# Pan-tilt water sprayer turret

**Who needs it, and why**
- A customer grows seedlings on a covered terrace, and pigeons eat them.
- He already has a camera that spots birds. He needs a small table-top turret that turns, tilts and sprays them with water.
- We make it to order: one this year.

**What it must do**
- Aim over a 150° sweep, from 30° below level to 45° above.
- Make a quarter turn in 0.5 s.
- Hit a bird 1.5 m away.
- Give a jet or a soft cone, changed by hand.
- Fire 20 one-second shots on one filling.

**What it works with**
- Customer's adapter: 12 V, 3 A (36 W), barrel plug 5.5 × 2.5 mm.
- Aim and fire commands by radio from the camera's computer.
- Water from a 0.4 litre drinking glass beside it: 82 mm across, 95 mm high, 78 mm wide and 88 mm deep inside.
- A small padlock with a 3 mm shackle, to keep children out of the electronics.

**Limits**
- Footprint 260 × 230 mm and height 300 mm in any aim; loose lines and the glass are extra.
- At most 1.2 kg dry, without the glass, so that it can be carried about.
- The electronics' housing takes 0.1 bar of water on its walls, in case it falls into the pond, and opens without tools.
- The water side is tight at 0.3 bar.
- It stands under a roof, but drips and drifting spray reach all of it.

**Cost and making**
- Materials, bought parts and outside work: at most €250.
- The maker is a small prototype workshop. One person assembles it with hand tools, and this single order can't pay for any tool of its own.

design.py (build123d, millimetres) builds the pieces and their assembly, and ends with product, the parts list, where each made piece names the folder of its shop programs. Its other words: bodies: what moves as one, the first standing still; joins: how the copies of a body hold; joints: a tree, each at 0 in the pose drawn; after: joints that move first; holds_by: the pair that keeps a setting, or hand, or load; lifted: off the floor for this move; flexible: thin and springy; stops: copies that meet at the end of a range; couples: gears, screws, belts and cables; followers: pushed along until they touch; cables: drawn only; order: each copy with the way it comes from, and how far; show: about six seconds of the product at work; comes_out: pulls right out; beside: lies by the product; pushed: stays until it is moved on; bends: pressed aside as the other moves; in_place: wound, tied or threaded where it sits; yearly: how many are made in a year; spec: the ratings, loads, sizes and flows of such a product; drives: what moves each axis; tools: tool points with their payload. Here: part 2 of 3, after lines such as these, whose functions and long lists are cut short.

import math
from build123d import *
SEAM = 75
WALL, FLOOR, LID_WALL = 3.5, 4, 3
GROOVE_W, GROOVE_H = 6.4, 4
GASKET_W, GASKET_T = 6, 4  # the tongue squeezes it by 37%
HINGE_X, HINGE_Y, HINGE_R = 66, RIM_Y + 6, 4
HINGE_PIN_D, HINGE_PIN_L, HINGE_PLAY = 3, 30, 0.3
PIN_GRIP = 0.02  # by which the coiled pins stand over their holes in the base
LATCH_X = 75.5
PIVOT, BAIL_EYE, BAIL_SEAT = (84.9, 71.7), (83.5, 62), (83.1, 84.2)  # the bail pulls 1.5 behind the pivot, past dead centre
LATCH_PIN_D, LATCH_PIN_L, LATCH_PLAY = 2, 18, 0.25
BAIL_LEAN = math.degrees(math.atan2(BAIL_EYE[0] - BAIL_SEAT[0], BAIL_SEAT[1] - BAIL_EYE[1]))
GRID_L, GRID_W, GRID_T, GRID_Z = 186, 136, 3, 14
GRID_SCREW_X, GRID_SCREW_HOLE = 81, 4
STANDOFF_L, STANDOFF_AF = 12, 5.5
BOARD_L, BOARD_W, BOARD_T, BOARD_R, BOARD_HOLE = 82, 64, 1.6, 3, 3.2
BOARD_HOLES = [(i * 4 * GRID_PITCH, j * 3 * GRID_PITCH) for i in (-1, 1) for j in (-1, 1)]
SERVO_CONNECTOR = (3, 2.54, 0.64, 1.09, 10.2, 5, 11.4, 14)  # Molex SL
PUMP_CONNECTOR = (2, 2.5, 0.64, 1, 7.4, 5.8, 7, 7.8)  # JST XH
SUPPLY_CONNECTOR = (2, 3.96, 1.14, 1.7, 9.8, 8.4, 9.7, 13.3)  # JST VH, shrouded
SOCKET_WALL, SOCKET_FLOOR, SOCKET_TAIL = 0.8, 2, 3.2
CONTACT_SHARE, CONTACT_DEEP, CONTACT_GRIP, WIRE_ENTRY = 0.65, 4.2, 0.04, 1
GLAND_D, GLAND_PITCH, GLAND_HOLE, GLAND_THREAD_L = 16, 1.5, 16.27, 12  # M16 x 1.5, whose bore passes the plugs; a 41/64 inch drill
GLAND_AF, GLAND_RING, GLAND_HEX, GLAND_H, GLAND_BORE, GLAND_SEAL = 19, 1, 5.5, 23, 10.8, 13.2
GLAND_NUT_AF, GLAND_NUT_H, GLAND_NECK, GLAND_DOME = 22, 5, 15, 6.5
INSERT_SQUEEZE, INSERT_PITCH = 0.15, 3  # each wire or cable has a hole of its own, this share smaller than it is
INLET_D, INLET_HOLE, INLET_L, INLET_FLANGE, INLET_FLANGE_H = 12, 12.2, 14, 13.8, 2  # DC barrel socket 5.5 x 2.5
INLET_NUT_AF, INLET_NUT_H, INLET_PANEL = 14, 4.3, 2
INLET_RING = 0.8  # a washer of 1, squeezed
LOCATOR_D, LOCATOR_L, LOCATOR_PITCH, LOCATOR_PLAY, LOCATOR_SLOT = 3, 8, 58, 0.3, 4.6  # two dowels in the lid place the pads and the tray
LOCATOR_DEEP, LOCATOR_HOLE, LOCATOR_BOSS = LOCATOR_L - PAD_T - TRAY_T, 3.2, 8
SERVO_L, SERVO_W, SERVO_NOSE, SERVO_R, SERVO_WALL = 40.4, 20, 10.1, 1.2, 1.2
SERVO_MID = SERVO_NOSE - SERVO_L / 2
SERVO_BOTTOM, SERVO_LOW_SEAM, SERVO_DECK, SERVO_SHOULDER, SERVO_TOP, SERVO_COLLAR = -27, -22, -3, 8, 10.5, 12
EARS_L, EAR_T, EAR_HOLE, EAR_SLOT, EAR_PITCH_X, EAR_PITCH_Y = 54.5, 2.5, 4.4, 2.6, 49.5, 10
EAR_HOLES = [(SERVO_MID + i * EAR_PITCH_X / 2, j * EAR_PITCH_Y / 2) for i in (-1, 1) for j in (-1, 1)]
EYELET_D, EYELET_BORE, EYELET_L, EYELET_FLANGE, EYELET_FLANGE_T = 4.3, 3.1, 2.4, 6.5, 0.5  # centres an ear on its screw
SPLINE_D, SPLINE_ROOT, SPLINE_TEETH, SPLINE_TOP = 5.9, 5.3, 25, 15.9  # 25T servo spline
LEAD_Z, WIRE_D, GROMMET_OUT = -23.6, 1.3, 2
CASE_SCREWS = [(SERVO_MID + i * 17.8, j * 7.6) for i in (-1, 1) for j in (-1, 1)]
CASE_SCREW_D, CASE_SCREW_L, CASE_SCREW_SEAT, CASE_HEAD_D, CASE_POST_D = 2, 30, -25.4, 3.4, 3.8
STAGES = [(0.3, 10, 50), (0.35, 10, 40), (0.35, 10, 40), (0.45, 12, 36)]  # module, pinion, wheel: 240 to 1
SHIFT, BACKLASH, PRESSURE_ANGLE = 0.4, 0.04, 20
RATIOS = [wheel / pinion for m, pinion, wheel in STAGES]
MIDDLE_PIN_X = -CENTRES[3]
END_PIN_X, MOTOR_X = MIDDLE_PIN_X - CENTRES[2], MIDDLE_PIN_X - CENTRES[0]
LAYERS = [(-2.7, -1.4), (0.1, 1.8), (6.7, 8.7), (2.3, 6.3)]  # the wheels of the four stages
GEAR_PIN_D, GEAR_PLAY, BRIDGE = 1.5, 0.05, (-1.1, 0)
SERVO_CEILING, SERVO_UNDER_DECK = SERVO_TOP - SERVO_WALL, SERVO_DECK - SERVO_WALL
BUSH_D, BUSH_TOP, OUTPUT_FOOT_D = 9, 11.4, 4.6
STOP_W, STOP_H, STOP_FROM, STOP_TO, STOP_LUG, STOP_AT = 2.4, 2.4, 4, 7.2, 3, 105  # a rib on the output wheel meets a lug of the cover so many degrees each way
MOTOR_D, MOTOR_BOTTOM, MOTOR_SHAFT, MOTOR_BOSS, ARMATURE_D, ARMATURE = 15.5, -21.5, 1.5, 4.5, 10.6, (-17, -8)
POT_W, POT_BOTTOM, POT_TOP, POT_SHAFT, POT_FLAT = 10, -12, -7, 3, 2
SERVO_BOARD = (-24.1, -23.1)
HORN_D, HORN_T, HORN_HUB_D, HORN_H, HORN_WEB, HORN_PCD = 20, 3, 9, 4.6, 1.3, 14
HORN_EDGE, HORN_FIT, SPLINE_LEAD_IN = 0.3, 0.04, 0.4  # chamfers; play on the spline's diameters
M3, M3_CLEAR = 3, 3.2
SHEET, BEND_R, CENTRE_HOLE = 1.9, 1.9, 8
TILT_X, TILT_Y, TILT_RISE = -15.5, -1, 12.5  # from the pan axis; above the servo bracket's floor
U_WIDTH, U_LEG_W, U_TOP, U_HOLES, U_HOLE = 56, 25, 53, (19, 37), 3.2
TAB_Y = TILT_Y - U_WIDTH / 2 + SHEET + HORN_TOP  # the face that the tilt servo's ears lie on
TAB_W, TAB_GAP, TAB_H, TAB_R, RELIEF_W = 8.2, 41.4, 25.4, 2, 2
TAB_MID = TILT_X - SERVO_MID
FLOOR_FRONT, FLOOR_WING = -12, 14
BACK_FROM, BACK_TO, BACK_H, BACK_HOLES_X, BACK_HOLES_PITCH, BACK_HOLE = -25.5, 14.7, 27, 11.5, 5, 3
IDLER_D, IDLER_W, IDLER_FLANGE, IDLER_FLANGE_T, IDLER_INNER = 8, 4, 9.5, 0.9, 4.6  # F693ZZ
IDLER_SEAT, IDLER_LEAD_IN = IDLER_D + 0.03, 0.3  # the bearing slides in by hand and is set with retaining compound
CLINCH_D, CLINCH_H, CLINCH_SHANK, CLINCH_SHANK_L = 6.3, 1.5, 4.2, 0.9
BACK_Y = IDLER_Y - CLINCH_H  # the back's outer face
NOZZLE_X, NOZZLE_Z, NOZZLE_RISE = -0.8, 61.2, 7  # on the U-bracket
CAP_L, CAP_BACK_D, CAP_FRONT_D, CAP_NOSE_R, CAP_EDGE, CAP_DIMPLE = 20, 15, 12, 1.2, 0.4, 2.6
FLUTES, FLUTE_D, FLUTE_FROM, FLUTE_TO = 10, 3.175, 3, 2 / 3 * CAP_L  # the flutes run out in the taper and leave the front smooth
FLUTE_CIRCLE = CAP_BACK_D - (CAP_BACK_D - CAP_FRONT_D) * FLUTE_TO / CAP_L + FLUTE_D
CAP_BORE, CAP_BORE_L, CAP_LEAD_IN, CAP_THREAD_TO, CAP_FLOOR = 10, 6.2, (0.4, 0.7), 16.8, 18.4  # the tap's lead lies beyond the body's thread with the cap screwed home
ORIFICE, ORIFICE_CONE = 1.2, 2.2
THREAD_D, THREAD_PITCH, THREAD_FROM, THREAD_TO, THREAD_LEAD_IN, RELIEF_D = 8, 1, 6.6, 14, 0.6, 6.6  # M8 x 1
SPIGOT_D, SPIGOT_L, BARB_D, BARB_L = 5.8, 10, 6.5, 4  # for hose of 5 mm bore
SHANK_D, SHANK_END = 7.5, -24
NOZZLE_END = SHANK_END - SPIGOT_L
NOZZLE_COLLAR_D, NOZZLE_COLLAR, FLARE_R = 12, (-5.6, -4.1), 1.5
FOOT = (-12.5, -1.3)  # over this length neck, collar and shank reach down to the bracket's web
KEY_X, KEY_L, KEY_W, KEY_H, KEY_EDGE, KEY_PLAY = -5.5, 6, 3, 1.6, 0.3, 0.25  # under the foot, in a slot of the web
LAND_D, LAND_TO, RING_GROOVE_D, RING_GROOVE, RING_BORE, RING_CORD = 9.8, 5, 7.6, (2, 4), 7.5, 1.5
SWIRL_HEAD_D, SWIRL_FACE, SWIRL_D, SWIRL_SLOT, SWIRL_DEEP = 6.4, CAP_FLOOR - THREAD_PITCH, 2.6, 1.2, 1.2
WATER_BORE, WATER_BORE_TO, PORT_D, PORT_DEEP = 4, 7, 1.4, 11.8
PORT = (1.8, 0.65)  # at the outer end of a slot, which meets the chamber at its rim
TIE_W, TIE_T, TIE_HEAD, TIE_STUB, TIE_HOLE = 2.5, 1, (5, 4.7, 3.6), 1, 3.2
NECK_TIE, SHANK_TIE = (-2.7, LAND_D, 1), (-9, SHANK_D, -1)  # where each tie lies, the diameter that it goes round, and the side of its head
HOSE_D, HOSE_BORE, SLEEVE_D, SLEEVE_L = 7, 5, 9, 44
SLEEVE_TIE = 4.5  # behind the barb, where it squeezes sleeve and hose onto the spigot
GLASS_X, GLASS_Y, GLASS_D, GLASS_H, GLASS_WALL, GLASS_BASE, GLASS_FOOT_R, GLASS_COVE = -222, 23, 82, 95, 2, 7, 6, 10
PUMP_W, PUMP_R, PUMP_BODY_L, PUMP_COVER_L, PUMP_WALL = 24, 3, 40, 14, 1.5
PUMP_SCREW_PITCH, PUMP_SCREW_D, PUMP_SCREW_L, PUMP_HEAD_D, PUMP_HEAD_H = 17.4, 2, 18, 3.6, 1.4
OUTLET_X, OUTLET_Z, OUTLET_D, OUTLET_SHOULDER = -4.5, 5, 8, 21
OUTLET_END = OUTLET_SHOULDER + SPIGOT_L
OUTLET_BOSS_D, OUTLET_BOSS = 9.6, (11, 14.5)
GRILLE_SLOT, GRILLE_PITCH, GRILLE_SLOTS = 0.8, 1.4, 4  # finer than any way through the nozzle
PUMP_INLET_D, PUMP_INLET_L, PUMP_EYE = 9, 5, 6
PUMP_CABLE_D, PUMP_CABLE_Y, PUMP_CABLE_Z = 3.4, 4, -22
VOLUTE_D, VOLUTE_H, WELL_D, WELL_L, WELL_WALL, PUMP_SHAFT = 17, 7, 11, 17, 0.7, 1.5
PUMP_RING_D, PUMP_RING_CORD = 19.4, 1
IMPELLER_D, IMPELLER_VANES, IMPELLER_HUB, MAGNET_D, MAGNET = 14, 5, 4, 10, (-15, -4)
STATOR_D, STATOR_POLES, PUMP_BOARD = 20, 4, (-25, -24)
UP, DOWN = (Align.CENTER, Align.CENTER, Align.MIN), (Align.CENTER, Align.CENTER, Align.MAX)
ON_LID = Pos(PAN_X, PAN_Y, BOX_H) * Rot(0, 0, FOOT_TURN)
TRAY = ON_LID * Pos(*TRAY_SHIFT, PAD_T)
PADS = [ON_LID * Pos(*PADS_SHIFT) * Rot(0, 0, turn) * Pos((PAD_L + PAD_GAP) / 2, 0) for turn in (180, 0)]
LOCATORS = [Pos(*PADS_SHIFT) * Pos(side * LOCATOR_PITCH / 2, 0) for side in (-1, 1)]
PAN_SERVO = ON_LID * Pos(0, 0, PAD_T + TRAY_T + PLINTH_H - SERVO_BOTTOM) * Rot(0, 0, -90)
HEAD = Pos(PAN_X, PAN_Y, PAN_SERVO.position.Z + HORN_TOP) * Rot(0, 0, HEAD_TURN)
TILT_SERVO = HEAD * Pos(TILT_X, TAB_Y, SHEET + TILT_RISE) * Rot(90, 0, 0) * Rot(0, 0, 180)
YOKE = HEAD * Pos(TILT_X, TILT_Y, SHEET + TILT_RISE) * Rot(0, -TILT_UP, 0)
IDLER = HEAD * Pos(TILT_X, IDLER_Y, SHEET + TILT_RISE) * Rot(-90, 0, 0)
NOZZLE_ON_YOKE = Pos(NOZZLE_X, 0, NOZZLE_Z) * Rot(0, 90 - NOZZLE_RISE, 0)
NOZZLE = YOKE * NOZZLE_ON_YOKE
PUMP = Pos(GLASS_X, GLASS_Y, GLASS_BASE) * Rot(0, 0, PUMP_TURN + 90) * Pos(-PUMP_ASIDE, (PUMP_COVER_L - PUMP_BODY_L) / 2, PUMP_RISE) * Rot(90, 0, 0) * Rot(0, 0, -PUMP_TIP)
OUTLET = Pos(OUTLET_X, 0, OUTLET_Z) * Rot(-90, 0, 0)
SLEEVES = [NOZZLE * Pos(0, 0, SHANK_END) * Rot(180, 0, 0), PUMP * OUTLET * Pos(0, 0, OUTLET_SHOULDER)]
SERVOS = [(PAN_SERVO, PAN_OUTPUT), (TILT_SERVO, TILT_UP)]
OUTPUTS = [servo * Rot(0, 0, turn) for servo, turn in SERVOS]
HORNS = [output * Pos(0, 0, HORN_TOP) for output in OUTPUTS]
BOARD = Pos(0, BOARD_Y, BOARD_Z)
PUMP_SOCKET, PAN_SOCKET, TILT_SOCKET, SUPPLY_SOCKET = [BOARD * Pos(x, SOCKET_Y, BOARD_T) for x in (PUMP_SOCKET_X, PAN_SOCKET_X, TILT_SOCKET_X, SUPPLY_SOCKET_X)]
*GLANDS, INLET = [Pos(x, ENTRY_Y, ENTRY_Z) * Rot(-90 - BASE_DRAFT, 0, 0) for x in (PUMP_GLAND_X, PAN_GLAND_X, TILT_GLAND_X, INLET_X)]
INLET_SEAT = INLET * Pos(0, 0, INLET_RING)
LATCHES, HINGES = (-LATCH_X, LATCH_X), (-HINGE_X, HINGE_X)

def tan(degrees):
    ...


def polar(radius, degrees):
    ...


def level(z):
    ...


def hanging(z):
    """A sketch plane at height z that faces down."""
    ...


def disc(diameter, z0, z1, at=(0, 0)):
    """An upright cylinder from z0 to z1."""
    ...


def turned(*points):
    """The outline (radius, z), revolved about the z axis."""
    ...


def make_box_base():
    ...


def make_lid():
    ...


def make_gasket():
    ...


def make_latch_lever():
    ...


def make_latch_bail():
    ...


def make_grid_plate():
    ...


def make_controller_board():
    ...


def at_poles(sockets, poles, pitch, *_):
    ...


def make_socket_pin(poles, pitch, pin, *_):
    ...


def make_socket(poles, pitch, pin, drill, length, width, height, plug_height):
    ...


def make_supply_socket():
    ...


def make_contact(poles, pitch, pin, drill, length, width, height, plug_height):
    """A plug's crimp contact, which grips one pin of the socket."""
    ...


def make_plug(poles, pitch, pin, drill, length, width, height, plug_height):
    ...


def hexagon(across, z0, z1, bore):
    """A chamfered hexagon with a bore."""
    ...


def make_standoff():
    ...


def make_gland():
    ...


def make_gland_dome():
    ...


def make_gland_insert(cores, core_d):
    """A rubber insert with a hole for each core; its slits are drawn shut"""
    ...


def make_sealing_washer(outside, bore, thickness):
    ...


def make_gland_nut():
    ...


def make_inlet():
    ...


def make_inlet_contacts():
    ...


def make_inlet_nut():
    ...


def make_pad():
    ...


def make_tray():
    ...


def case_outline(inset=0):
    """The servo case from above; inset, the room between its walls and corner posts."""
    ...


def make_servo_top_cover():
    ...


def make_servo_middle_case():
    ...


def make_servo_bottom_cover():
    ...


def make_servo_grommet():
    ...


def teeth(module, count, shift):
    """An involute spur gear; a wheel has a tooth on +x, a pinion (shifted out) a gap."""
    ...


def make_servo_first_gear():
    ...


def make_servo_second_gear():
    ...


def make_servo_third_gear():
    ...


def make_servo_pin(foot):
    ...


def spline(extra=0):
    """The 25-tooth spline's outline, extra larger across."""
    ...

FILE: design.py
def make_servo_output():
    module, _, wheel = STAGES[3]
    z0, z1 = LAYERS[3]
    large = level(z0) * teeth(module, wheel, -SHIFT)
    with BuildPart() as output:
        add(turned((0, SERVO_UNDER_DECK), (OUTPUT_FOOT_D / 2, SERVO_UNDER_DECK), (OUTPUT_FOOT_D / 2, SERVO_DECK + GEAR_PLAY), (2.8, SERVO_DECK + GEAR_PLAY), (2.8, z0), (3.3, z0),
                   (3.3, SERVO_CEILING - GEAR_PLAY), (SPLINE_D / 2, SERVO_CEILING - GEAR_PLAY), (SPLINE_D / 2, SERVO_COLLAR), (0, SERVO_COLLAR)))
        with BuildSketch(level(SERVO_COLLAR)):
            Polygon(*spline(), align=None)
        extrude(amount=SPLINE_TOP - SERVO_COLLAR)
        add(turned((SPLINE_D / 2 - SPLINE_LEAD_IN, SPLINE_TOP), (SPLINE_D, SPLINE_TOP), (SPLINE_D, SPLINE_TOP - SPLINE_LEAD_IN - SPLINE_D / 2)), mode=Mode.SUBTRACT)
        add(disc(M3, SPLINE_TOP - 6, SPLINE_TOP), mode=Mode.SUBTRACT)
        # wheel, stop rib and the slot that turns the potentiometer
        extrude(large, amount=z1 - z0, dir=(0, 0, 1))
        with Locations((0, 0, z1)):
            Box(STOP_TO, STOP_W, STOP_H, align=(Align.MIN, Align.CENTER, Align.MIN))
        with BuildSketch(level(SERVO_UNDER_DECK)):
            Circle(POT_SHAFT / 2)
            Rectangle(POT_SHAFT, POT_FLAT, mode=Mode.INTERSECT)
        extrude(amount=4, mode=Mode.SUBTRACT)
    return output.part


def make_servo_bush():
    with BuildPart() as bush:
        add(disc(BUSH_D, SERVO_CEILING, BUSH_TOP))
        add(disc(SPLINE_D + GEAR_PLAY, SERVO_CEILING, BUSH_TOP), mode=Mode.SUBTRACT)
    return bush.part


def make_servo_motor():
    r, top = MOTOR_D / 2, SERVO_UNDER_DECK
    bore, gap = (MOTOR_SHAFT + GEAR_PLAY) / 2, ARMATURE_D / 2 + 0.3
    with BuildPart() as motor:
        # can, magnets, end shields
        add(turned((0, MOTOR_BOTTOM), (r, MOTOR_BOTTOM), (r, top), (MOTOR_BOSS / 2, top), (MOTOR_BOSS / 2, SERVO_DECK), (bore, SERVO_DECK), (bore, top - 0.8), (r - 0.6, top - 0.8),
                   (r - 0.6, ARMATURE[1] + 0.5), (gap, ARMATURE[1] + 0.5), (gap, ARMATURE[0] - 0.5), (r - 0.6, ARMATURE[0] - 0.5), (r - 0.6, MOTOR_BOTTOM + 1.5), (bore, MOTOR_BOTTOM + 1.5),
                   (bore, MOTOR_BOTTOM + 0.4), (0, MOTOR_BOTTOM + 0.4)))
        with Locations((0, 0, SERVO_BOARD[1])), GridLocations(0, 11, 1, 2):  # tags, soldered to the board
            Box(1.6, 0.3, MOTOR_BOTTOM - SERVO_BOARD[1], align=UP)
    return motor.part


def make_servo_rotor():
    module, count, _ = STAGES[0]
    small = level(LAYERS[0][0] - 0.15) * teeth(module, count, SHIFT)
    with BuildPart() as rotor:
        add(disc(ARMATURE_D, *ARMATURE))
        with Locations((0, 0, ARMATURE[0])), PolarLocations(ARMATURE_D / 2, 3):  # slots between the three poles
            Box(4, 1.2, ARMATURE[1] - ARMATURE[0], align=UP, mode=Mode.SUBTRACT)
        add(disc(8, ARMATURE[0] - 1.2, ARMATURE[1] + 1.5))  # winding heads
        add(disc(3.2, MOTOR_BOTTOM + 1.5 + GEAR_PLAY, SERVO_UNDER_DECK - 0.8 - GEAR_PLAY))  # commutator and spacer
        add(disc(MOTOR_SHAFT, MOTOR_BOTTOM + 0.5, LAYERS[0][0]))
        extrude(small, amount=LAYERS[0][1] - LAYERS[0][0] + 0.3, dir=(0, 0, 1))
    return rotor.part


def make_servo_potentiometer():
    with BuildPart() as pot:
        with Locations((0, 0, POT_BOTTOM)):
            Box(POT_W, POT_W, POT_TOP - POT_BOTTOM, align=UP)
        add(disc(7, POT_TOP, SERVO_UNDER_DECK - 0.2))
        with Locations((0, 0, POT_TOP)), GridLocations(0, POT_W - 2, 1, 2):  # feet on the deck
            Box(4, 2, SERVO_UNDER_DECK - POT_TOP, align=UP)
        add(disc(POT_W - 1.5, POT_BOTTOM + 1.5, POT_TOP - 1.5), mode=Mode.SUBTRACT)
        add(disc(POT_SHAFT + GEAR_PLAY, POT_TOP - 1.5, SERVO_UNDER_DECK), mode=Mode.SUBTRACT)
        with Locations((POT_W / 2 - 0.6, 0, SERVO_BOARD[1])), GridLocations(0, 2.5, 1, 3):  # legs, soldered to the board
            Cylinder(0.35, POT_BOTTOM - SERVO_BOARD[1], align=UP)
    return pot.part


def make_servo_wiper():
    with BuildPart() as wiper:
        add(disc(POT_W - 2.5, POT_BOTTOM + 1.5 + GEAR_PLAY, POT_TOP - 1.5 - GEAR_PLAY))
        add(disc(POT_SHAFT, POT_TOP - 2, SERVO_UNDER_DECK))
        with BuildSketch(level(SERVO_UNDER_DECK)):
            Circle(POT_SHAFT / 2)
            Rectangle(POT_SHAFT, POT_FLAT, mode=Mode.INTERSECT)
        extrude(amount=3.5)
    return wiper.part


def make_servo_board():
    with BuildPart() as board:
        with Locations((SERVO_MID - 0.8, 0, SERVO_BOARD[0])):
            Box(SERVO_L - 7, 14.4, SERVO_BOARD[1] - SERVO_BOARD[0], align=UP)
        extrude(level(SERVO_BOARD[0]) * case_outline(SERVO_WALL), amount=SERVO_BOARD[1] - SERVO_BOARD[0], mode=Mode.INTERSECT)
        with Locations((-7.5, 0, SERVO_BOARD[1])), GridLocations(0, 7, 1, 2):  # the bridge's two transistor pairs
            Box(4, 5, 1.5, align=UP)
        with Locations((-1, 0, SERVO_BOARD[1])):  # position controller
            Box(4.4, 6.5, 1.2, align=UP)
    return board.part


# ---- Head


def make_horn():
    with BuildPart() as horn:
        add(turned((M3_CLEAR / 2, 0), (HORN_D / 2 - HORN_EDGE, 0), (HORN_D / 2, -HORN_EDGE), (HORN_D / 2, HORN_EDGE - HORN_T), (HORN_D / 2 - HORN_EDGE, -HORN_T), (HORN_HUB_D / 2, -HORN_T),
                   (HORN_HUB_D / 2, HORN_EDGE - HORN_H), (HORN_HUB_D / 2 - HORN_EDGE, -HORN_H), (M3_CLEAR / 2, -HORN_H)))
        with BuildSketch(level(-HORN_H)):
            Polygon(*spline(HORN_FIT), align=None)
        extrude(amount=HORN_H - HORN_WEB, mode=Mode.SUBTRACT)
        add(turned((0, -HORN_H), (SPLINE_ROOT / 2 + SPLINE_LEAD_IN, -HORN_H), (0, SPLINE_ROOT / 2 + SPLINE_LEAD_IN - HORN_H)), mode=Mode.SUBTRACT)
        with PolarLocations(HORN_PCD / 2, 4):
            Hole(M3 / 2)
    return horn.part


def bend_section(length, x, y, side):
    """A quarter bend along x, from a floor on z = 0 up into a wall whose outer face is at y; side is the way that this face looks."""
    with BuildPart() as bend:
        with BuildSketch(Plane.YZ.offset(x)):
            with Locations((y - side * (BEND_R + SHEET), BEND_R + SHEET)):
                Circle(BEND_R + SHEET)
                Circle(BEND_R, mode=Mode.SUBTRACT)
                Rectangle(10, 10, align=(Align.MIN if side > 0 else Align.MAX, Align.MAX), mode=Mode.INTERSECT)
        extrude(amount=length / 2, both=True)
    return bend.part


def make_servo_bracket():
    outer, axis = BEND_R + SHEET, SHEET + TILT_RISE
    tabs = [TAB_MID + side * (TAB_GAP + TAB_W) / 2 for side in (-1, 1)]
    back_x, back_l = (BACK_FROM + BACK_TO) / 2, BACK_TO - BACK_FROM
    low = (Align.CENTER, Align.MIN)
    with BuildPart() as bracket:
        with BuildSketch() as floor:
            with Locations((TAB_MID, TAB_Y + outer)):
                Rectangle(TAB_GAP + 2 * TAB_W, FLOOR_WING - TAB_Y - outer, align=low)
            fillet(floor.vertices().group_by(Axis.Y)[-1], TAB_R)
            with Locations((TAB_MID, FLOOR_FRONT)):
                Rectangle(TAB_GAP - 2 * RELIEF_W, FLOOR_WING - FLOOR_FRONT, align=low)
            fillet(floor.vertices().group_by(Axis.Y)[0], TAB_R)
            with Locations((back_x, 0)):
                Rectangle(back_l, BACK_Y - outer, align=low)
            with Locations((TAB_MID, TAB_Y + outer)), GridLocations(TAB_GAP - RELIEF_W, 0, 2, 1):  # bend reliefs
                SlotOverall(2 * RELIEF_W, RELIEF_W, rotation=90, mode=Mode.SUBTRACT)
            Circle(CENTRE_HOLE / 2, mode=Mode.SUBTRACT)
            with PolarLocations(HORN_PCD / 2, 4):
                Circle(M3_CLEAR / 2, mode=Mode.SUBTRACT)
        extrude(amount=SHEET)
        # tabs for the tilt servo's ears
        for x in tabs:
            add(bend_section(TAB_W, x, TAB_Y, -1))
        with BuildSketch(Plane.XZ.offset(-TAB_Y)) as wall:
            with Locations(*[(x, outer) for x in tabs]):
                Rectangle(TAB_W, TAB_H - outer, align=low)
            fillet(wall.vertices().group_by(Axis.Y)[-1], TAB_R)
            with Locations((TAB_MID, axis)), GridLocations(EAR_PITCH_X, EAR_PITCH_Y, 2, 2):
                Circle(M3_CLEAR / 2, mode=Mode.SUBTRACT)
        extrude(amount=-SHEET)
        # back, with the idler's nut
        add(bend_section(back_l, back_x, BACK_Y, 1))
        with BuildSketch(Plane.XZ.offset(-BACK_Y)) as wall:
            with Locations((back_x, outer)):
                Rectangle(back_l, BACK_H - outer, align=low)
            fillet(wall.vertices().group_by(Axis.Y)[-1], TAB_R)
            with Locations((TILT_X, axis)):
                Circle(CLINCH_SHANK / 2, mode=Mode.SUBTRACT)
            with Locations((BACK_HOLES_X, axis)), GridLocations(0, BACK_HOLES_PITCH, 1, 3):
                Circle(BACK_HOLE / 2, mode=Mode.SUBTRACT)
        extrude(amount=SHEET)
    return bracket.part


def tie_crossing(z, height):
    """The x at which a tie that lies at z along the nozzle passes that height of the U-bracket."""
    return NOZZLE_X + z / math.cos(math.radians(NOZZLE_RISE)) + (NOZZLE_Z - height) * tan(NOZZLE_RISE)


def make_u_bracket(drilled=True):
    with BuildPart() as bracket:
        with BuildSketch(Plane.YZ) as section:
            with Locations((0, -U_LEG_W / 2)):
                Rectangle(U_WIDTH, U_TOP + U_LEG_W / 2, align=(Align.CENTER, Align.MIN))
                fillet(section.vertices().group_by(Axis.Y)[-1], BEND_R + SHEET)
            with Locations((0, U_TOP - SHEET)):
                RectangleRounded(U_WIDTH - 2 * SHEET, 2 * U_TOP, BEND_R, align=(Align.CENTER, Align.MAX), mode=Mode.SUBTRACT)
        extrude(amount=U_LEG_W / 2, both=True)
        with BuildSketch(Plane.XZ):  # the legs' round ends and holes
            Circle(U_LEG_W / 2)
            Rectangle(U_LEG_W, U_TOP, align=(Align.CENTER, Align.MIN))
            Circle(IDLER_SEAT / 2, mode=Mode.SUBTRACT)
            with PolarLocations(HORN_PCD / 2, 4):
                Circle(M3_CLEAR / 2, mode=Mode.SUBTRACT)
            with Locations(*[(0, z) for z in U_HOLES]):
                Circle(U_HOLE / 2, mode=Mode.SUBTRACT)
        extrude(amount=U_WIDTH, both=True, mode=Mode.INTERSECT)
        with BuildSketch(hanging(U_TOP)):  # for the nozzle's key and its two ties
            with Locations((KEY_X, 0)):
                SlotOverall(KEY_L + KEY_PLAY, KEY_W + KEY_PLAY)
            for z, diameter, side in (NECK_TIE, SHANK_TIE):
                with Locations((tie_crossing(z, U_TOP - SHEET / 2), 0)), GridLocations(0, diameter + TIE_T, 1, 2):
                    Circle(TIE_HOLE / 2)
        extrude(amount=SHEET, mode=Mode.SUBTRACT)
        if drilled:  # the bearing's lead-in
            with Locations(Location((0, U_WIDTH / 2, 0), (-90, 0, 0))):
                Cone(IDLER_SEAT / 2 - IDLER_LEAD_IN, IDLER_SEAT / 2 + IDLER_LEAD_IN, 2 * IDLER_LEAD_IN, align=DOWN, mode=Mode.SUBTRACT)
    return bracket.part


def make_idler_inner_ring():
    with BuildPart() as ring:
        Cylinder(IDLER_INNER / 2, IDLER_W, align=UP)
        Cylinder(M3 / 2, IDLER_W, align=UP, mode=Mode.SUBTRACT)
    return ring.part


def make_idler_outer_ring():
    r, shield, race, step = IDLER_D / 2, IDLER_INNER / 2 + 0.02, IDLER_D / 2 - 0.6, IDLER_W - IDLER_FLANGE_T
    return turned((race, 0), (r - 0.2, 0), (r, 0.2), (r, step), (IDLER_FLANGE / 2, step), (IDLER_FLANGE / 2, IDLER_W), (race, IDLER_W), (race, IDLER_W - 0.3), (shield, IDLER_W - 0.3), (shield, 0.3), (race, 0.3))


def make_clinch_nut():
    return turned((M3 / 2, -CLINCH_SHANK_L), (CLINCH_SHANK / 2, -CLINCH_SHANK_L), (CLINCH_SHANK / 2, 0), (CLINCH_D / 2, 0), (CLINCH_D / 2, CLINCH_H), (M3 / 2, CLINCH_H))


# ---- Nozzle and hose


def barb(end, way):
    """A hose spigot's bead, as (radius, place along it), from its free end inward."""
    return [(HOSE_BORE / 2, end), (BARB_D / 2, end + way * (BARB_L - 1)), (SPIGOT_D / 2, end + way * BARB_L)]


def arch(diameter):
    """A section across the nozzle: round on top, with straight sides that run down past the bracket's web."""
    with BuildSketch() as section:
        Circle(diameter / 2)
        Rectangle(2 * (NOZZLE_Z - U_TOP), diameter, align=(Align.MIN, Align.CENTER))
    return section.sketch


def make_nozzle_body():
    (c0, c1), (g0, g1), land, thread = NOZZLE_COLLAR, RING_GROOVE, LAND_D / 2, THREAD_D / 2
    web = Plane(NOZZLE_ON_YOKE.inverse() * Pos(KEY_X, 0, U_TOP))
    with BuildPart() as key:
        with BuildSketch(web):
            SlotOverall(KEY_L, KEY_W)
        extrude(amount=-KEY_H)
        chamfer(key.faces().sort_by(Axis(web.origin, web.z_dir))[0].edges(), KEY_EDGE)
    with BuildPart() as body:
        # shank, flared collar and neck, on one sole
        extrude(level(FOOT[0]) * arch(SHANK_D), amount=c0 - FOOT[0])
        extrude(level(c0) * arch(NOZZLE_COLLAR_D), amount=c1 - c0)
        fillet([e for e in body.edges().group_by(Axis.Z)[2] if e.distance_to((0, 0, c0)) < SHANK_D / 2 + 0.01], FLARE_R)
        extrude(level(c1) * arch(LAND_D), amount=FOOT[1] - c1)
        split(bisect_by=web, keep=Keep.TOP)
        add(key.part)
        # spigot, seal land, thread and swirl head
        add(turned((0, NOZZLE_END), *barb(NOZZLE_END, 1), (SPIGOT_D / 2, SHANK_END), (SHANK_D / 2, SHANK_END), (SHANK_D / 2, FOOT[0]), (0, FOOT[0])))
        add(turned((0, FOOT[1]), (land, FOOT[1]), (land, g0), (RING_GROOVE_D / 2, g0), (RING_GROOVE_D / 2, g1), (land, g1), (land, LAND_TO), (RELIEF_D / 2, LAND_TO), (RELIEF_D / 2, THREAD_FROM),
                   (thread, THREAD_FROM), (thread, THREAD_TO - THREAD_LEAD_IN), (thread - THREAD_LEAD_IN, THREAD_TO), (SWIRL_HEAD_D / 2, THREAD_TO), (SWIRL_HEAD_D / 2, SWIRL_FACE), (0, SWIRL_FACE)))
        add(turned((0, NOZZLE_END), (WATER_BORE / 2, NOZZLE_END), (WATER_BORE / 2, WATER_BORE_TO), (0, WATER_BORE_TO + WATER_BORE / 2 * tan(31))), mode=Mode.SUBTRACT)
        # swirl chamber, its two tangential slots and their ports
        with BuildSketch(level(SWIRL_FACE)):
            Circle(SWIRL_D / 2)
            with PolarLocations(0, 2), Locations((PORT[0] / 2, PORT[1])):
                Rectangle(PORT[0], SWIRL_SLOT)
        extrude(amount=-SWIRL_DEEP, mode=Mode.SUBTRACT)
        with PolarLocations(0, 2), Locations((*PORT, SWIRL_FACE)):
            add(turned((0, 0), (PORT_D / 2, 0), (PORT_D / 2, -PORT_DEEP), (0, -PORT_DEEP - PORT_D / 2 * tan(31))), mode=Mode.SUBTRACT)
    return body.part


def make_nozzle_cap():
    core, (ease, ease_l) = (THREAD_D - THREAD_PITCH) / 2, CAP_LEAD_IN
    with BuildPart() as cap:
        Cone(CAP_BACK_D / 2, CAP_FRONT_D / 2, CAP_L, align=UP)
        fillet(cap.edges().group_by(Axis.Z)[-1], CAP_NOSE_R)
        chamfer(cap.edges().group_by(Axis.Z)[0], CAP_EDGE)
        with Locations((0, 0, FLUTE_FROM)), PolarLocations(FLUTE_CIRCLE / 2, FLUTES, start_angle=180 / FLUTES):
            Cylinder(FLUTE_D / 2, CAP_L, align=UP, mode=Mode.SUBTRACT)
        add(turned((0, CAP_L - CAP_DIMPLE / 2 * tan(30)), (CAP_DIMPLE / 2, CAP_L), (0, CAP_L)), mode=Mode.SUBTRACT)
        # seal bore, thread, chamber, floor and orifice
        add(turned((0, 0), (CAP_BORE / 2 + ease, 0), (CAP_BORE / 2, ease_l), (CAP_BORE / 2, CAP_BORE_L), (THREAD_D / 2, CAP_BORE_L), (THREAD_D / 2, CAP_THREAD_TO), (core, CAP_THREAD_TO), (core, CAP_FLOOR),
                   (ORIFICE_CONE / 2, CAP_FLOOR), (ORIFICE / 2, CAP_FLOOR + (ORIFICE_CONE - ORIFICE) / 2 * tan(31)), (ORIFICE / 2, CAP_L), (0, CAP_L)), mode=Mode.SUBTRACT)
    return cap.part


def make_o_ring(middle, cord):
    with BuildPart() as ring:
        Torus(middle / 2, cord / 2)
    return ring.part


def make_nozzle_tie(z, diameter, side):
    """A cable tie at z along the nozzle: round it, through the bracket's web, and locked underneath."""
    under, across = U_TOP - SHEET, Plane(NOZZLE_ON_YOKE * Pos(0, 0, z))
    x, y = tie_crossing(z, under), side * (diameter + TIE_HEAD[0]) / 2
    with BuildPart() as tie:
        for grow, mode in ((TIE_T, Mode.ADD), (0, Mode.SUBTRACT)):
            with BuildPart(mode=mode):
                extrude(across * arch(diameter + 2 * grow), amount=TIE_W / 2, both=True)
                split(bisect_by=level(under - grow), keep=Keep.TOP)
        with Locations((x, y, under)):
            Box(TIE_HEAD[1], TIE_HEAD[0], TIE_HEAD[2], align=DOWN)
            fillet(tie.faces().sort_by(Axis.Z)[0].edges(), 0.5)
            Box(TIE_W, TIE_T, TIE_HEAD[2] + TIE_STUB, align=DOWN)
    return tie.part


def make_tube(outside, bore):
    """A sleeve, or the end of the hose that lies in it; both are drawn as cut, not stretched over the barb."""
    with BuildPart() as tube:
        Cylinder(outside / 2, SLEEVE_L, align=UP)
        Cylinder(bore / 2, SLEEVE_L, align=UP, mode=Mode.SUBTRACT)
    return tube.part


def make_hose_end():
    return make_tube(HOSE_D, HOSE_BORE)


def make_sleeve():
    return make_tube(SLEEVE_D, HOSE_D)


def make_sleeve_tie():
    with BuildPart() as tie:
        Cylinder(SLEEVE_D / 2 + TIE_T, TIE_W)
        with Locations((SLEEVE_D / 2 + TIE_HEAD[2] / 2, 0, 0)):
            Box(TIE_HEAD[2], TIE_HEAD[0], TIE_HEAD[1])
        fillet(tie.faces().sort_by(Axis.X)[-1].edges(), 0.5)
        Cylinder(SLEEVE_D / 2 - 0.15, 2 * TIE_W, mode=Mode.SUBTRACT)  # drawn tight into the rubber
    return tie.part


# ---- Tumbler and pump


def make_tumbler():
    with BuildPart() as glass:
        Cylinder(GLASS_D / 2, GLASS_H, align=UP)
        fillet(glass.edges().group_by(Axis.Z)[0], GLASS_FOOT_R)
        add(disc(GLASS_D - 2 * GLASS_WALL, GLASS_BASE, GLASS_H), mode=Mode.SUBTRACT)
        fillet([e for e in glass.edges().filter_by(GeomType.CIRCLE) if abs(e.center().Z - GLASS_BASE) < 0.01], GLASS_COVE)
        fillet(glass.edges().group_by(Axis.Z)[-1], 0.45 * GLASS_WALL)
    return glass.part


def pump_room():
    """The dry room round the rotor's well, which is filled with resin."""
    with BuildPart() as room:
        with BuildSketch(level(-PUMP_BODY_L)):
            RectangleRounded(PUMP_W - 2 * PUMP_WALL, PUMP_W - 2 * PUMP_WALL, PUMP_R - PUMP_WALL)
        extrude(amount=PUMP_BODY_L - 2)
        add(disc(WELL_D + 2 * WELL_WALL, -WELL_L - 2, 0), mode=Mode.SUBTRACT)
        with GridLocations(PUMP_SCREW_PITCH, PUMP_SCREW_PITCH, 2, 2):
            Box(4, 4, 8, align=DOWN, mode=Mode.SUBTRACT)
    return room.part


def pump_cable_way():
    return Solid.make_cylinder(PUMP_CABLE_D / 2 + 0.05, PUMP_W, Plane(origin=(5, PUMP_CABLE_Y, PUMP_CABLE_Z), z_dir=(1, 0, 0)))


def make_pump_body():
    with BuildPart() as body:
        with BuildSketch(hanging(0)):
            RectangleRounded(PUMP_W, PUMP_W, PUMP_R)
        extrude(amount=PUMP_BODY_L)
        chamfer(body.faces().sort_by(Axis.Z)[0].edges(), 0.5)
        chamfer(body.faces().sort_by(Axis.Z)[-1].edges(), 0.3)
        with Locations(Location((PUMP_W / 2, PUMP_CABLE_Y, PUMP_CABLE_Z), (0, 90, 0))):
            Cone(3.2, 2.6, 2, align=UP)
        # resin room, rotor well, seal groove and screw holes
        add(pump_room(), mode=Mode.SUBTRACT)
        add(pump_cable_way(), mode=Mode.SUBTRACT)
        add(disc(WELL_D, -WELL_L, 0), mode=Mode.SUBTRACT)
        add(disc(PUMP_SHAFT, -WELL_L - 1.4, -WELL_L), mode=Mode.SUBTRACT)
        with BuildSketch(hanging(0)):
            Circle(PUMP_RING_D / 2 + 0.7 * PUMP_RING_CORD)
            Circle(PUMP_RING_D / 2 - 0.7 * PUMP_RING_CORD, mode=Mode.SUBTRACT)
        extrude(amount=0.8 * PUMP_RING_CORD, mode=Mode.SUBTRACT)
        with GridLocations(PUMP_SCREW_PITCH, PUMP_SCREW_PITCH, 2, 2):
            Cylinder(PUMP_SCREW_D / 2, 7, align=DOWN, mode=Mode.SUBTRACT)
    return body.part


def make_pump_cover():
    with BuildPart() as cover:
        with BuildSketch():
            RectangleRounded(PUMP_W, PUMP_W, PUMP_R)
        extrude(amount=PUMP_COVER_L)
        chamfer(cover.faces().sort_by(Axis.Z)[-1].edges(), 0.5)
        add(disc(PUMP_INLET_D, PUMP_COVER_L, PUMP_COVER_L + PUMP_INLET_L))
        with Locations(OUTLET):
            add(turned((0, 0), (OUTLET_D / 2, 0), (OUTLET_D / 2, OUTLET_SHOULDER), (SPIGOT_D / 2, OUTLET_SHOULDER), *barb(OUTLET_END, -1)[::-1], (0, OUTLET_END)))
            add(disc(OUTLET_BOSS_D, *OUTLET_BOSS))
            Cylinder(WATER_BORE / 2, OUTLET_END, align=UP, mode=Mode.SUBTRACT)
        split(bisect_by=Plane.XY)
        with GridLocations(PUMP_SCREW_PITCH, PUMP_SCREW_PITCH, 2, 2), Locations((0, 0, PUMP_COVER_L)):
            CounterBoreHole(PUMP_SCREW_D / 2 + 0.1, PUMP_HEAD_D / 2 + 0.1, PUMP_HEAD_H)
        # volute, eye and the bar that carries the shaft
        add(disc(VOLUTE_D, 0, VOLUTE_H), mode=Mode.SUBTRACT)
        add(disc(PUMP_EYE, VOLUTE_H, PUMP_COVER_L + PUMP_INLET_L), mode=Mode.SUBTRACT)
        with Locations((0, 0, VOLUTE_H)):
            Box(PUMP_EYE + 1, 0.8, 2.5, align=UP)
            Cylinder(PUMP_SHAFT / 2 + 0.5, 2.5, align=UP)
            Cylinder(PUMP_SHAFT / 2, 1.5, align=UP, mode=Mode.SUBTRACT)
    return cover.part


def make_pump_grille():
    mouth = PUMP_COVER_L + PUMP_INLET_L
    with BuildPart() as grille:
        add(disc(PUMP_INLET_D + 2, PUMP_COVER_L, mouth + 1))
        chamfer(grille.edges().group_by(Axis.Z)[-1], 0.5)
        add(disc(PUMP_INLET_D, PUMP_COVER_L, mouth), mode=Mode.SUBTRACT)
        with BuildSketch(level(mouth)):
            with GridLocations(0, GRILLE_PITCH, 1, GRILLE_SLOTS):
                SlotOverall(PUMP_EYE, GRILLE_SLOT)
        extrude(amount=1, mode=Mode.SUBTRACT)
    return grille.part


def make_pump_shaft():
    with BuildPart() as shaft:
        add(disc(PUMP_SHAFT, -WELL_L - 1.4, VOLUTE_H + 1.5))
    return shaft.part


def make_pump_impeller():
    with BuildPart() as impeller:
        add(disc(IMPELLER_HUB, 0.1 - WELL_L, 2))
        add(disc(2.5, 2, VOLUTE_H - 0.1))
        add(disc(IMPELLER_D, 0.6, 1.6))
        with Locations((0, 0, 1.6)), PolarLocations(IMPELLER_D / 4 + 1.2, IMPELLER_VANES):
            Box(IMPELLER_D / 2 - 2.8, 0.8, VOLUTE_H - 2.2, rotation=(0, 0, 20), align=UP)
        add(disc(PUMP_SHAFT + GEAR_PLAY, -WELL_L, VOLUTE_H), mode=Mode.SUBTRACT)
    return impeller.part


def make_pump_magnet():
    with BuildPart() as magnet:
        add(disc(MAGNET_D, *MAGNET))
        add(disc(IMPELLER_HUB, *MAGNET), mode=Mode.SUBTRACT)
    return magnet.part


def make_pump_stator():
    with BuildPart() as stator:
        with BuildSketch(level(MAGNET[0] - 1)):
            Circle(STATOR_D / 2)
            Circle(STATOR_D / 2 - 1, mode=Mode.SUBTRACT)
            with PolarLocations(STATOR_D / 2 - 2.5, STATOR_POLES):  # wound poles
                Rectangle(3.4, 6.5)
            Circle(WELL_D / 2 + WELL_WALL, mode=Mode.SUBTRACT)
        extrude(amount=7.5)
        with Locations((0, 0, PUMP_BOARD[1])), GridLocations(15, 0, 2, 1):  # winding ends, soldered to the board
            Cylinder(0.4, MAGNET[0] - 1 - PUMP_BOARD[1], align=UP)
    return stator.part


def make_pump_board():
    with BuildPart() as board:
        add(disc(STATOR_D - 1, *PUMP_BOARD))
        with Locations((-2, 0, PUMP_BOARD[1])):  # driver with its Hall sensor
            Box(4, 5, 1.5, align=UP)
    return board.part


def make_pump_resin():
    with BuildPart() as resin:
        add(pump_room())
        add([make_pump_stator(), make_pump_board()], mode=Mode.SUBTRACT)
        add(pump_cable_way(), mode=Mode.SUBTRACT)
    return resin.part


# ---- Standard parts


def make_pan_screw(d, length, head, height, point=0.0):
    """A cross-recessed pan head screw; point is the length of a tapping screw's cone."""
    tip = (0.1 * d, point) if point else (0.38 * d, 0.12 * d)
    with BuildPart() as screw:
        add(turned((0, -length), (tip[0], -length), (d / 2, tip[1] - length), (d / 2, 0), (head / 2, 0), (head / 2, 0.45 * height), (0.44 * head, 0.78 * height), (0.29 * head, height), (0, height)))
        with BuildSketch(hanging(height)):
            Rectangle(0.52 * head, 0.16 * head)
            Rectangle(0.16 * head, 0.52 * head)
        extrude(amount=0.6 * height, mode=Mode.SUBTRACT)
    return screw.part


def make_button_screw(length, head=5.7, height=1.65, key=2):
    with BuildPart() as screw:
        with BuildSketch(Plane.XZ):
            with BuildLine():
                Polyline((0.22 * head, height), (0, height), (0, -length), (0.38 * M3, -length), (M3 / 2, 0.12 * M3 - length), (M3 / 2, 0), (head / 2, 0), (head / 2, 0.25))
                RadiusArc((head / 2, 0.25), (0.22 * head, height), -0.5 * head)
            make_face()
        revolve(axis=Axis.Z)
        with BuildSketch(hanging(height)):
            RegularPolygon(key / 2, 6, major_radius=False)
        extrude(amount=1.1, mode=Mode.SUBTRACT)
    return screw.part


def make_eyelet():
    r, bore = EYELET_D / 2, EYELET_BORE / 2
    return turned((bore, -EYELET_L), (r - 0.3, -EYELET_L), (r, 0.3 - EYELET_L), (r, 0), (EYELET_FLANGE / 2, 0), (EYELET_FLANGE / 2, EYELET_FLANGE_T), (bore, EYELET_FLANGE_T))


def make_lock_nut():
    with BuildPart() as nut:
        add(hexagon(5.5, 0, 2.4, M3))
        add(turned((M3 / 2, 2.4), (2.6, 2.4), (2.6, 3.6), (2.2, 4), (M3 / 2, 4)))
    return nut.part


def make_dowel(d, length):
    with BuildPart() as dowel:
        Cylinder(d / 2, length, align=UP)
        chamfer(dowel.edges().filter_by(GeomType.CIRCLE), 0.1 * d)
    return dowel.part


def make_spring_pin(d, length):
    """A coiled spring pin as it sits in its hole, with swaged ends."""
    r, bore, end = (d + PIN_GRIP) / 2, 0.35 * d, 0.15 * d
    return turned((bore, 0), (0.44 * d, 0), (r, end), (r, length - end), (0.44 * d, length), (bore, length))

def geared(x, stages):
    """A servo wheel on the axis at x, so many stages behind the output, in both servos."""
    ratio = math.prod(-r for r in RATIOS[4 - stages:])
    return [servo * Pos(x, 0, 0) * Rot(0, 0, turn * ratio) for servo, turn in SERVOS]


ON_HORN = [Pos(*polar(HORN_PCD / 2, 90 * k), SHEET) for k in range(4)]
ACROSS = Rot(0, 90, 0)

if __name__ == "__main__":
    lever, bail, pad, horn, sleeve = make_latch_lever(), make_latch_bail(), make_pad(), make_horn(), make_sleeve()
    m3x8, m3x5, nut = make_pan_screw(M3, 8, 5.6, 2.4), make_button_screw(5), make_lock_nut()
    case_screw = make_pan_screw(CASE_SCREW_D, CASE_SCREW_L, CASE_HEAD_D, 1.4)
    pump_screw = make_pan_screw(PUMP_SCREW_D, PUMP_SCREW_L, PUMP_HEAD_D, PUMP_HEAD_H)
    cases = [PAN_SERVO, TILT_SERVO]

    def each(places, piece):
        return [place * piece for place in places]

    assembly = Compound(children=[
        Location() * make_box_base(),  # Box base-1
        Location() * make_lid(),  # Lid-1
        Pos(0, 0, SEAM + GROOVE_H - GASKET_T) * make_gasket(),  # Gasket-1
        *each([Pos(x - HINGE_PIN_L / 2, HINGE_Y, SEAM) * ACROSS for x in HINGES], make_spring_pin(HINGE_PIN_D, HINGE_PIN_L)),  # Hinge pin
        *each([Pos(x, 0, 0) for x in LATCHES], lever),  # Latch lever
        *each([Pos(x, -BAIL_EYE[0], BAIL_EYE[1]) * Rot(-BAIL_LEAN, 0, 0) for x in LATCHES], bail),  # Latch bail
        *each([Pos(x - LATCH_PIN_L / 2, -PIVOT[0], PIVOT[1]) * ACROSS for x in LATCHES], make_spring_pin(LATCH_PIN_D, LATCH_PIN_L)),  # Latch pin
        Pos(0, 0, GRID_Z) * make_grid_plate(),  # Grid plate-1
        *each([Pos(side * GRID_SCREW_X, 0, GRID_Z + GRID_T) for side in (-1, 1)], make_pan_screw(3.5, 13, 6.6, 2.9, 2.8)),  # Grid screw
        *each([BOARD * Pos(*at, -STANDOFF_L) for at in BOARD_HOLES], make_standoff()),  # Standoff
        *each([BOARD * Pos(*at, -STANDOFF_L - GRID_T) * Rot(180, 0, 0) for at in BOARD_HOLES], m3x8),  # Standoff screw
        BOARD * make_controller_board(),  # Controller board-1
        *each([BOARD * Pos(*at, BOARD_T) for at in BOARD_HOLES], make_pan_screw(M3, 6, 5.6, 2.4)),  # Board screw
        *each([PAN_SOCKET, TILT_SOCKET], make_socket(*SERVO_CONNECTOR)),  # Servo socket
        *each(at_poles([PAN_SOCKET, TILT_SOCKET], *SERVO_CONNECTOR), make_socket_pin(*SERVO_CONNECTOR)),  # Servo socket pin
        *each([PAN_SOCKET, TILT_SOCKET], make_plug(*SERVO_CONNECTOR)),  # Servo plug
        *each(at_poles([PAN_SOCKET, TILT_SOCKET], *SERVO_CONNECTOR), make_contact(*SERVO_CONNECTOR)),  # Servo plug contact
        PUMP_SOCKET * make_socket(*PUMP_CONNECTOR),  # Pump socket-1
        *each(at_poles([PUMP_SOCKET], *PUMP_CONNECTOR), make_socket_pin(*PUMP_CONNECTOR)),  # Pump socket pin
        PUMP_SOCKET * make_plug(*PUMP_CONNECTOR),  # Pump plug-1
        *each(at_poles([PUMP_SOCKET], *PUMP_CONNECTOR), make_contact(*PUMP_CONNECTOR)),  # Pump plug contact
        SUPPLY_SOCKET * make_supply_socket(),  # Supply socket-1
        *each(at_poles([SUPPLY_SOCKET], *SUPPLY_CONNECTOR), make_socket_pin(*SUPPLY_CONNECTOR)),  # Supply socket pin
        SUPPLY_SOCKET * make_plug(*SUPPLY_CONNECTOR),  # Supply plug-1
        *each(at_poles([SUPPLY_SOCKET], *SUPPLY_CONNECTOR), make_contact(*SUPPLY_CONNECTOR)),  # Supply plug contact
        *each(GLANDS, make_gland()),  # Gland
        *each(GLANDS, make_gland_dome()),  # Gland dome nut
        GLANDS[0] * make_gland_insert(1, PUMP_CABLE_D),  # Round gland insert-1
        *each(GLANDS[1:], make_gland_insert(3, WIRE_D)),  # Flat gland insert
        *each(GLANDS, make_sealing_washer(GLAND_AF, GLAND_D, GLAND_RING)),  # Gland washer
        *each(GLANDS, make_gland_nut()),  # Gland nut
        INLET * make_sealing_washer(INLET_FLANGE, INLET_D, INLET_RING),  # Power inlet washer-1
        INLET_SEAT * make_inlet(),  # Power inlet-1
        INLET_SEAT * make_inlet_contacts(),  # Power inlet contacts-1
        INLET * Pos(0, 0, INLET_PANEL - WALL) * make_inlet_nut(),  # Power inlet nut-1
        *each([ON_LID * at * Pos(0, 0, -LOCATOR_DEEP) for at in LOCATORS], make_dowel(LOCATOR_D, LOCATOR_L)),  # Dowel
        *each(PADS, pad),  # Pad
        TRAY * make_tray(),  # Tray-1
        *each(cases, make_servo_top_cover()),  # Servo top cover
        *each(cases, make_servo_middle_case()),  # Servo middle case
        *each(cases, make_servo_bottom_cover()),  # Servo bottom cover
        *each([case * Pos(*at, CASE_SCREW_SEAT) * Rot(180, 0, 0) for case in cases for at in CASE_SCREWS], case_screw),  # Servo case screw
        *each(cases, make_servo_grommet()),  # Servo grommet
        *each(cases, make_servo_board()),  # Servo board
        *each(cases, make_servo_potentiometer()),  # Servo potentiometer
        *each(OUTPUTS, make_servo_wiper()),  # Servo wiper
        *each([case * Pos(MOTOR_X, 0, 0) for case in cases], make_servo_motor()),  # Servo motor
        *each(geared(MOTOR_X, 4), make_servo_rotor()),  # Servo rotor
        *each(geared(MIDDLE_PIN_X, 3), make_servo_first_gear()),  # Servo first gear
        *each(geared(END_PIN_X, 2), make_servo_second_gear()),  # Servo second gear
        *each(geared(MIDDLE_PIN_X, 1), make_servo_third_gear()),  # Servo third gear
        *each([case * Pos(MIDDLE_PIN_X, 0, 0) for case in cases], make_servo_pin(SERVO_DECK)),  # Servo middle pin
        *each([case * Pos(END_PIN_X, 0, 0) for case in cases], make_servo_pin(BRIDGE[1])),  # Servo end pin
        *each(cases, make_servo_bush()),  # Servo bush
        *each(OUTPUTS, make_servo_output()),  # Servo output
        *each(HORNS, horn),  # Horn
        *each(HORNS, m3x5),  # Centre screw
        *each([place * at for place in HORNS for at in ON_HORN], make_button_screw(6)),  # Horn screw
        HEAD * make_servo_bracket(),  # Servo bracket-1
        *each([TILT_SERVO * Pos(*at, EAR_T) for at in EAR_HOLES], make_eyelet()),  # Ear eyelet
        *each([TILT_SERVO * Pos(*at, EAR_T + EYELET_FLANGE_T) for at in EAR_HOLES], make_pan_screw(M3, 10, 5.6, 2.4)),  # Ear screw
        *each([TILT_SERVO * Pos(*at, -SHEET) * Rot(180, 0, 30) for at in EAR_HOLES], nut),  # Ear nut
        IDLER * Pos(0, 0, -CLINCH_H) * make_clinch_nut(),  # Clinch nut-1
        IDLER * make_idler_inner_ring(),  # Idler bearing inner ring-1
        IDLER * make_idler_outer_ring(),  # Idler bearing outer ring-1
        IDLER * Pos(0, 0, IDLER_W) * m3x8,  # Idler screw-1
        YOKE * make_u_bracket(),  # U bracket-1
        YOKE * make_nozzle_tie(*NECK_TIE),  # Nozzle tie-1
        YOKE * make_nozzle_tie(*SHANK_TIE),  # Tail tie-1
        NOZZLE * make_nozzle_body(),  # Nozzle body-1
        NOZZLE * Pos(0, 0, sum(RING_GROOVE) / 2) * make_o_ring(RING_BORE + RING_CORD, RING_CORD),  # Nozzle O-ring-1
        NOZZLE * make_nozzle_cap(),  # Nozzle cap-1
        *each(SLEEVES, make_hose_end()),  # Hose end
        *each(SLEEVES, sleeve),  # Sleeve
        *each([place * Pos(0, 0, SLEEVE_TIE) * Rot(0, 0, turn) for place, turn in zip(SLEEVES, (-70, 40))], make_sleeve_tie()),  # Sleeve tie
        Pos(GLASS_X, GLASS_Y, 0) * make_tumbler(),  # Tumbler-1
        PUMP * make_pump_body(),  # Pump body-1
        PUMP * make_pump_cover(),  # Pump cover-1
        PUMP * make_pump_grille(),  # Pump grille-1
        *each([PUMP * Pos(i * PUMP_SCREW_PITCH / 2, j * PUMP_SCREW_PITCH / 2, PUMP_COVER_L - PUMP_HEAD_H) for i in (-1, 1) for j in (-1, 1)], pump_screw),  # Pump screw
        PUMP * Pos(0, 0, -0.4 * PUMP_RING_CORD) * make_o_ring(PUMP_RING_D, PUMP_RING_CORD),  # Pump seal-1
        PUMP * make_pump_shaft(),  # Pump shaft-1
        PUMP * make_pump_impeller(),  # Pump impeller-1
        PUMP * make_pump_magnet(),  # Pump magnet-1
        PUMP * make_pump_stator(),  # Pump stator-1
        PUMP * make_pump_board(),  # Pump board-1
        PUMP * make_pump_resin(),  # Pump resin-1
    ])


# ---- The product


def point(place, x=0, y=0, z=0):
    return [round(v, 3) for v in (place * Pos(x, y, z)).position]


def way(place, x=0, y=0, z=1):
    return [round(v, 5) for v in (place * Pos(x, y, z)).position - place.position]


def copies(name, *numbers):
    return [f"{name}-{n}" for n in numbers]


def one_by_one(names, direction, travel):
    return [{"put": [name], "from": direction, "travel": travel} for name in names]


def thread(male, d, pitch, z0, z1):
    return [{"male": male, "d": d, "pitch": pitch, "from": [0, 0, z0], "to": [0, 0, z1]}]


def cable(d, finish, points):
    """A cable through (body, point) or (body, point, direction); where no direction is given it runs on smoothly."""
    through = []
    for k, (body, at, *given) in enumerate(points):
        before, here, after = (Vector(*points[min(max(k + step, 0), len(points) - 1)][1]) for step in (-1, 0, 1))
        along = Vector(*given[0]) if given else (here - before).normalized() + (after - here).normalized()
        through.append([body, [round(v, 3) for v in at], [round(v, 4) for v in along.normalized()]])
    return {"d": d, "finish": finish, "through": through}


def servo_lead(servo, body, outside, gland, socket):
    """The three wires of a flat lead, from the servo's board along outside (body, point, the way across the lead) to its plug; they part to pass the gland's insert."""
    wires, top = [], SOCKET_FLOOR + SERVO_CONNECTOR[-1]
    for k, finish in ((-1, "#f08a1c plastic"), (0, "#c0281e plastic"), (1, "#4a2a1a plastic")):
        side, pole = k * WIRE_D, -k * SERVO_CONNECTOR[1]
        points = [(body, point(servo, x, side, LEAD_Z), way(servo, 1, 0, 0)) for x in (SERVO_NOSE - 4.3, SERVO_NOSE + GROMMET_OUT + 0.2)]
        points += [(on, list(Vector(*at) + Vector(*across).normalized() * side)) for on, at, across in outside]
        points += [("box", point(gland, -k * INSERT_PITCH, 0, z), way(gland, 0, 0, -1)) for z in (GLAND_H + 2, -GLAND_THREAD_L - 1)]
        points += [("box", point(socket, pole + (gland.position.X - socket.position.X) / 4, 11, top + 16)), ("box", point(socket, pole, 0, top + 2), [0, 0, -1]), ("box", point(socket, pole, 0, top - WIRE_ENTRY), [0, 0, -1])]
        wires.append(cable(WIRE_D, finish, points))
    return wires


SERVO_UNIT = "hobby servo MG996R type, 55 g, metal gears 240:1, potentiometer feedback, 6 V 2 A, 1.1 N m"
PUMP_UNIT = "submersible water pump with brushless motor, 12 V 0.3 A, 240 l/h, 3 m head"
GLAND_UNIT = "cable gland M16 x 1.5 with long thread and slit inserts for cable 1 to 4 mm, nylon, IP68"
INLET_UNIT = "DC barrel socket, panel 5.5 x 2.5, M12, sealed, 24 V 5 A"
IDLER_UNIT = "flanged ball bearing F693ZZ 3 x 8 x 4, stainless"
GREY, BLACK = "#c4c8cd plastic", "black plastic"


def part_of(unit, material, finish, grams, **more):
    return {"bought": unit, "material": material, "finish": finish, "grams": grams, **more}


def connector(name, socket, plug, finish, grams, pin_grams):
    return {f"{name} socket": part_of(socket, "pa6", finish, grams), f"{name} socket pin": part_of(socket, "brass", "tin", pin_grams),
            f"{name} plug": part_of(plug, "pa6", finish, grams), f"{name} plug contact": part_of(plug, "phosphor bronze", "tin", grams / 4)}


def servo_case(n):
    fixed = ("top cover", "middle case", "bottom cover", "grommet", "board", "potentiometer", "motor", "middle pin", "end pin", "bush")
    return [f"Servo {name}-{n}" for name in fixed] + copies("Servo case screw", *range(4 * n - 3, 4 * n + 1))


def servo_output(n):
    return [f"Servo output-{n}", f"Servo wiper-{n}"]


TRAIN = [("third gear", MIDDLE_PIN_X), ("second gear", END_PIN_X), ("first gear", MIDDLE_PIN_X), ("rotor", MOTOR_X)]
AXES = [(1, "pan", "lid", PAN_SERVO), (2, "tilt", "head", TILT_SERVO)]


def whole_servo(n):
    return servo_case(n) + servo_output(n) + [f"Servo {name}-{n}" for name, x in TRAIN]


def hose_on(n):
    """The hose goes onto the barb, the sleeve that waits on the hose is slid up over it, and the tie is drawn round both."""
    return [*one_by_one([f"Hose end-{n}", f"Sleeve-{n}"], way(SLEEVES[n - 1]), SLEEVE_L + 1), {"put": [f"Sleeve tie-{n}"], "in_place": "tied"}]


PUMP_FIXED = [f"Pump {name}-1" for name in ("body", "cover", "grille", "seal", "shaft", "stator", "board", "resin")] + copies("Pump screw", 1, 2, 3, 4)
PUMP_TURNING = ["Pump impeller-1", "Pump magnet-1"]
PLUGGED = [("Servo", 1, (1, 2, 3)), ("Servo", 2, (4, 5, 6)), ("Pump", 1, (1, 2)), ("Supply", 1, (1, 2))]
SIDES = [(1, "left", -LATCH_X), (2, "right", LATCH_X)]
ABOVE, BELOW, BEHIND, INSIDE = [0, 0, 1], [0, 0, -1], way(INLET), way(INLET, z=-1)
HOSE_SLACK = [(-112, 128, 66), (-96, 170, 38), (-64, 200, 8), (-28, 190, 10), (-24, 158, 42), (-62, 124, 72)]  # a loop behind the box, for the head to draw on
LEAD_SLACK = [((-35, 41, 136), (0.9, 0.1, 0.2)), ((-35, 58, 128.5), (0.6, 0.2, 0.8)), ((-41, 71, 123), (0, 0.3, 1)), ((-47.5, 60, 119.5), (-0.2, 0, 1)),
              ((-46, 40, 118.5), (-0.2, 0, 1)), ((-47, 22, 118), (-0.3, 0.2, 0.9))]  # the tilt lead's service loop
HORN_SIDE, IDLER_SIDE, JET = way(TILT_SERVO), way(IDLER), way(NOZZLE)

product = {
    "name": "Pan-tilt servo water sprayer turret",
    "yearly": 1,
    "pieces": {
        "Box base": {"folder": "box_base", "material": "PETG", "finish": GREY},
        "Lid": {"folder": "lid", "material": "PETG", "finish": GREY},
        "Gasket": {"folder": "gasket", "material": "foam", "finish": "black rubber"},  # closed cells, one face adhesive
        "Hinge pin": part_of("coiled spring pin ISO 8751 3 x 30, light duty, stainless", "stainless steel", "stainless steel", 0.8),
        "Latch lever": {"folder": "latch_lever", "material": "stainless steel 304", "finish": "stainless steel"},
        "Latch bail": {"folder": "latch_bail", "material": "stainless spring steel 301", "finish": "stainless steel", "flexible": True},
        "Latch pin": part_of("coiled spring pin ISO 8751 2 x 18, light duty, stainless", "stainless steel", "stainless steel", 0.2),
        "Grid plate": {"folder": "grid_plate", "material": "ABS", "finish": GREY},
        "Grid screw": {"bought": "TAPPING 3.5x13", "finish": "stainless steel"},
        "Standoff": part_of("hexagon standoff M3 x 12, female-female, 5.5 across flats, brass", "brass", "brass", 2.11, threads=thread(False, M3, 0.5, 0, STANDOFF_L / 2) + thread(False, M3, 0.5, STANDOFF_L, STANDOFF_L / 2)),
        "Standoff screw": {"bought": "ISO7045 M3x8", "finish": "stainless steel"},
        "Controller board": {"folder": "controller_board", "material": "FR4", "finish": "green plastic"},
        "Board screw": {"bought": "ISO7045 M3x6", "finish": "stainless steel"},
        **connector("Servo", "shrouded header Molex SL, 3 poles, 2.54 mm, 3 A", "keyed servo plug, 3 poles, 2.54 mm, 3 A", BLACK, 0.4, 0.03),
        **connector("Pump", "header JST B2B-XH-A, 2 poles, 3 A", "keyed plug JST XHP-2, 2 poles, 3 A", "white plastic", 0.2, 0.03),
        **connector("Supply", "shrouded header JST B2P-VH-FB-B, 2 poles, 10 A", "keyed plug JST VHR-2N, 2 poles, 10 A", "white plastic", 0.6, 0.1),
        "Gland": part_of(GLAND_UNIT, "pa6", "light grey plastic", 3.4, threads=thread(True, GLAND_D, GLAND_PITCH, GLAND_RING, GLAND_RING - GLAND_THREAD_L) + thread(True, GLAND_D, GLAND_PITCH, GLAND_HEX, GLAND_NECK)),
        "Gland dome nut": part_of(GLAND_UNIT, "pa6", "light grey plastic", 2, threads=thread(False, GLAND_D, GLAND_PITCH, GLAND_DOME, GLAND_NECK + 1)),
        "Round gland insert": part_of(GLAND_UNIT, "rubber EPDM", "black rubber", 2.3),
        "Flat gland insert": part_of(GLAND_UNIT, "rubber EPDM", "black rubber", 2.4),
        "Gland washer": part_of(GLAND_UNIT, "rubber EPDM", "black rubber", 0.1),
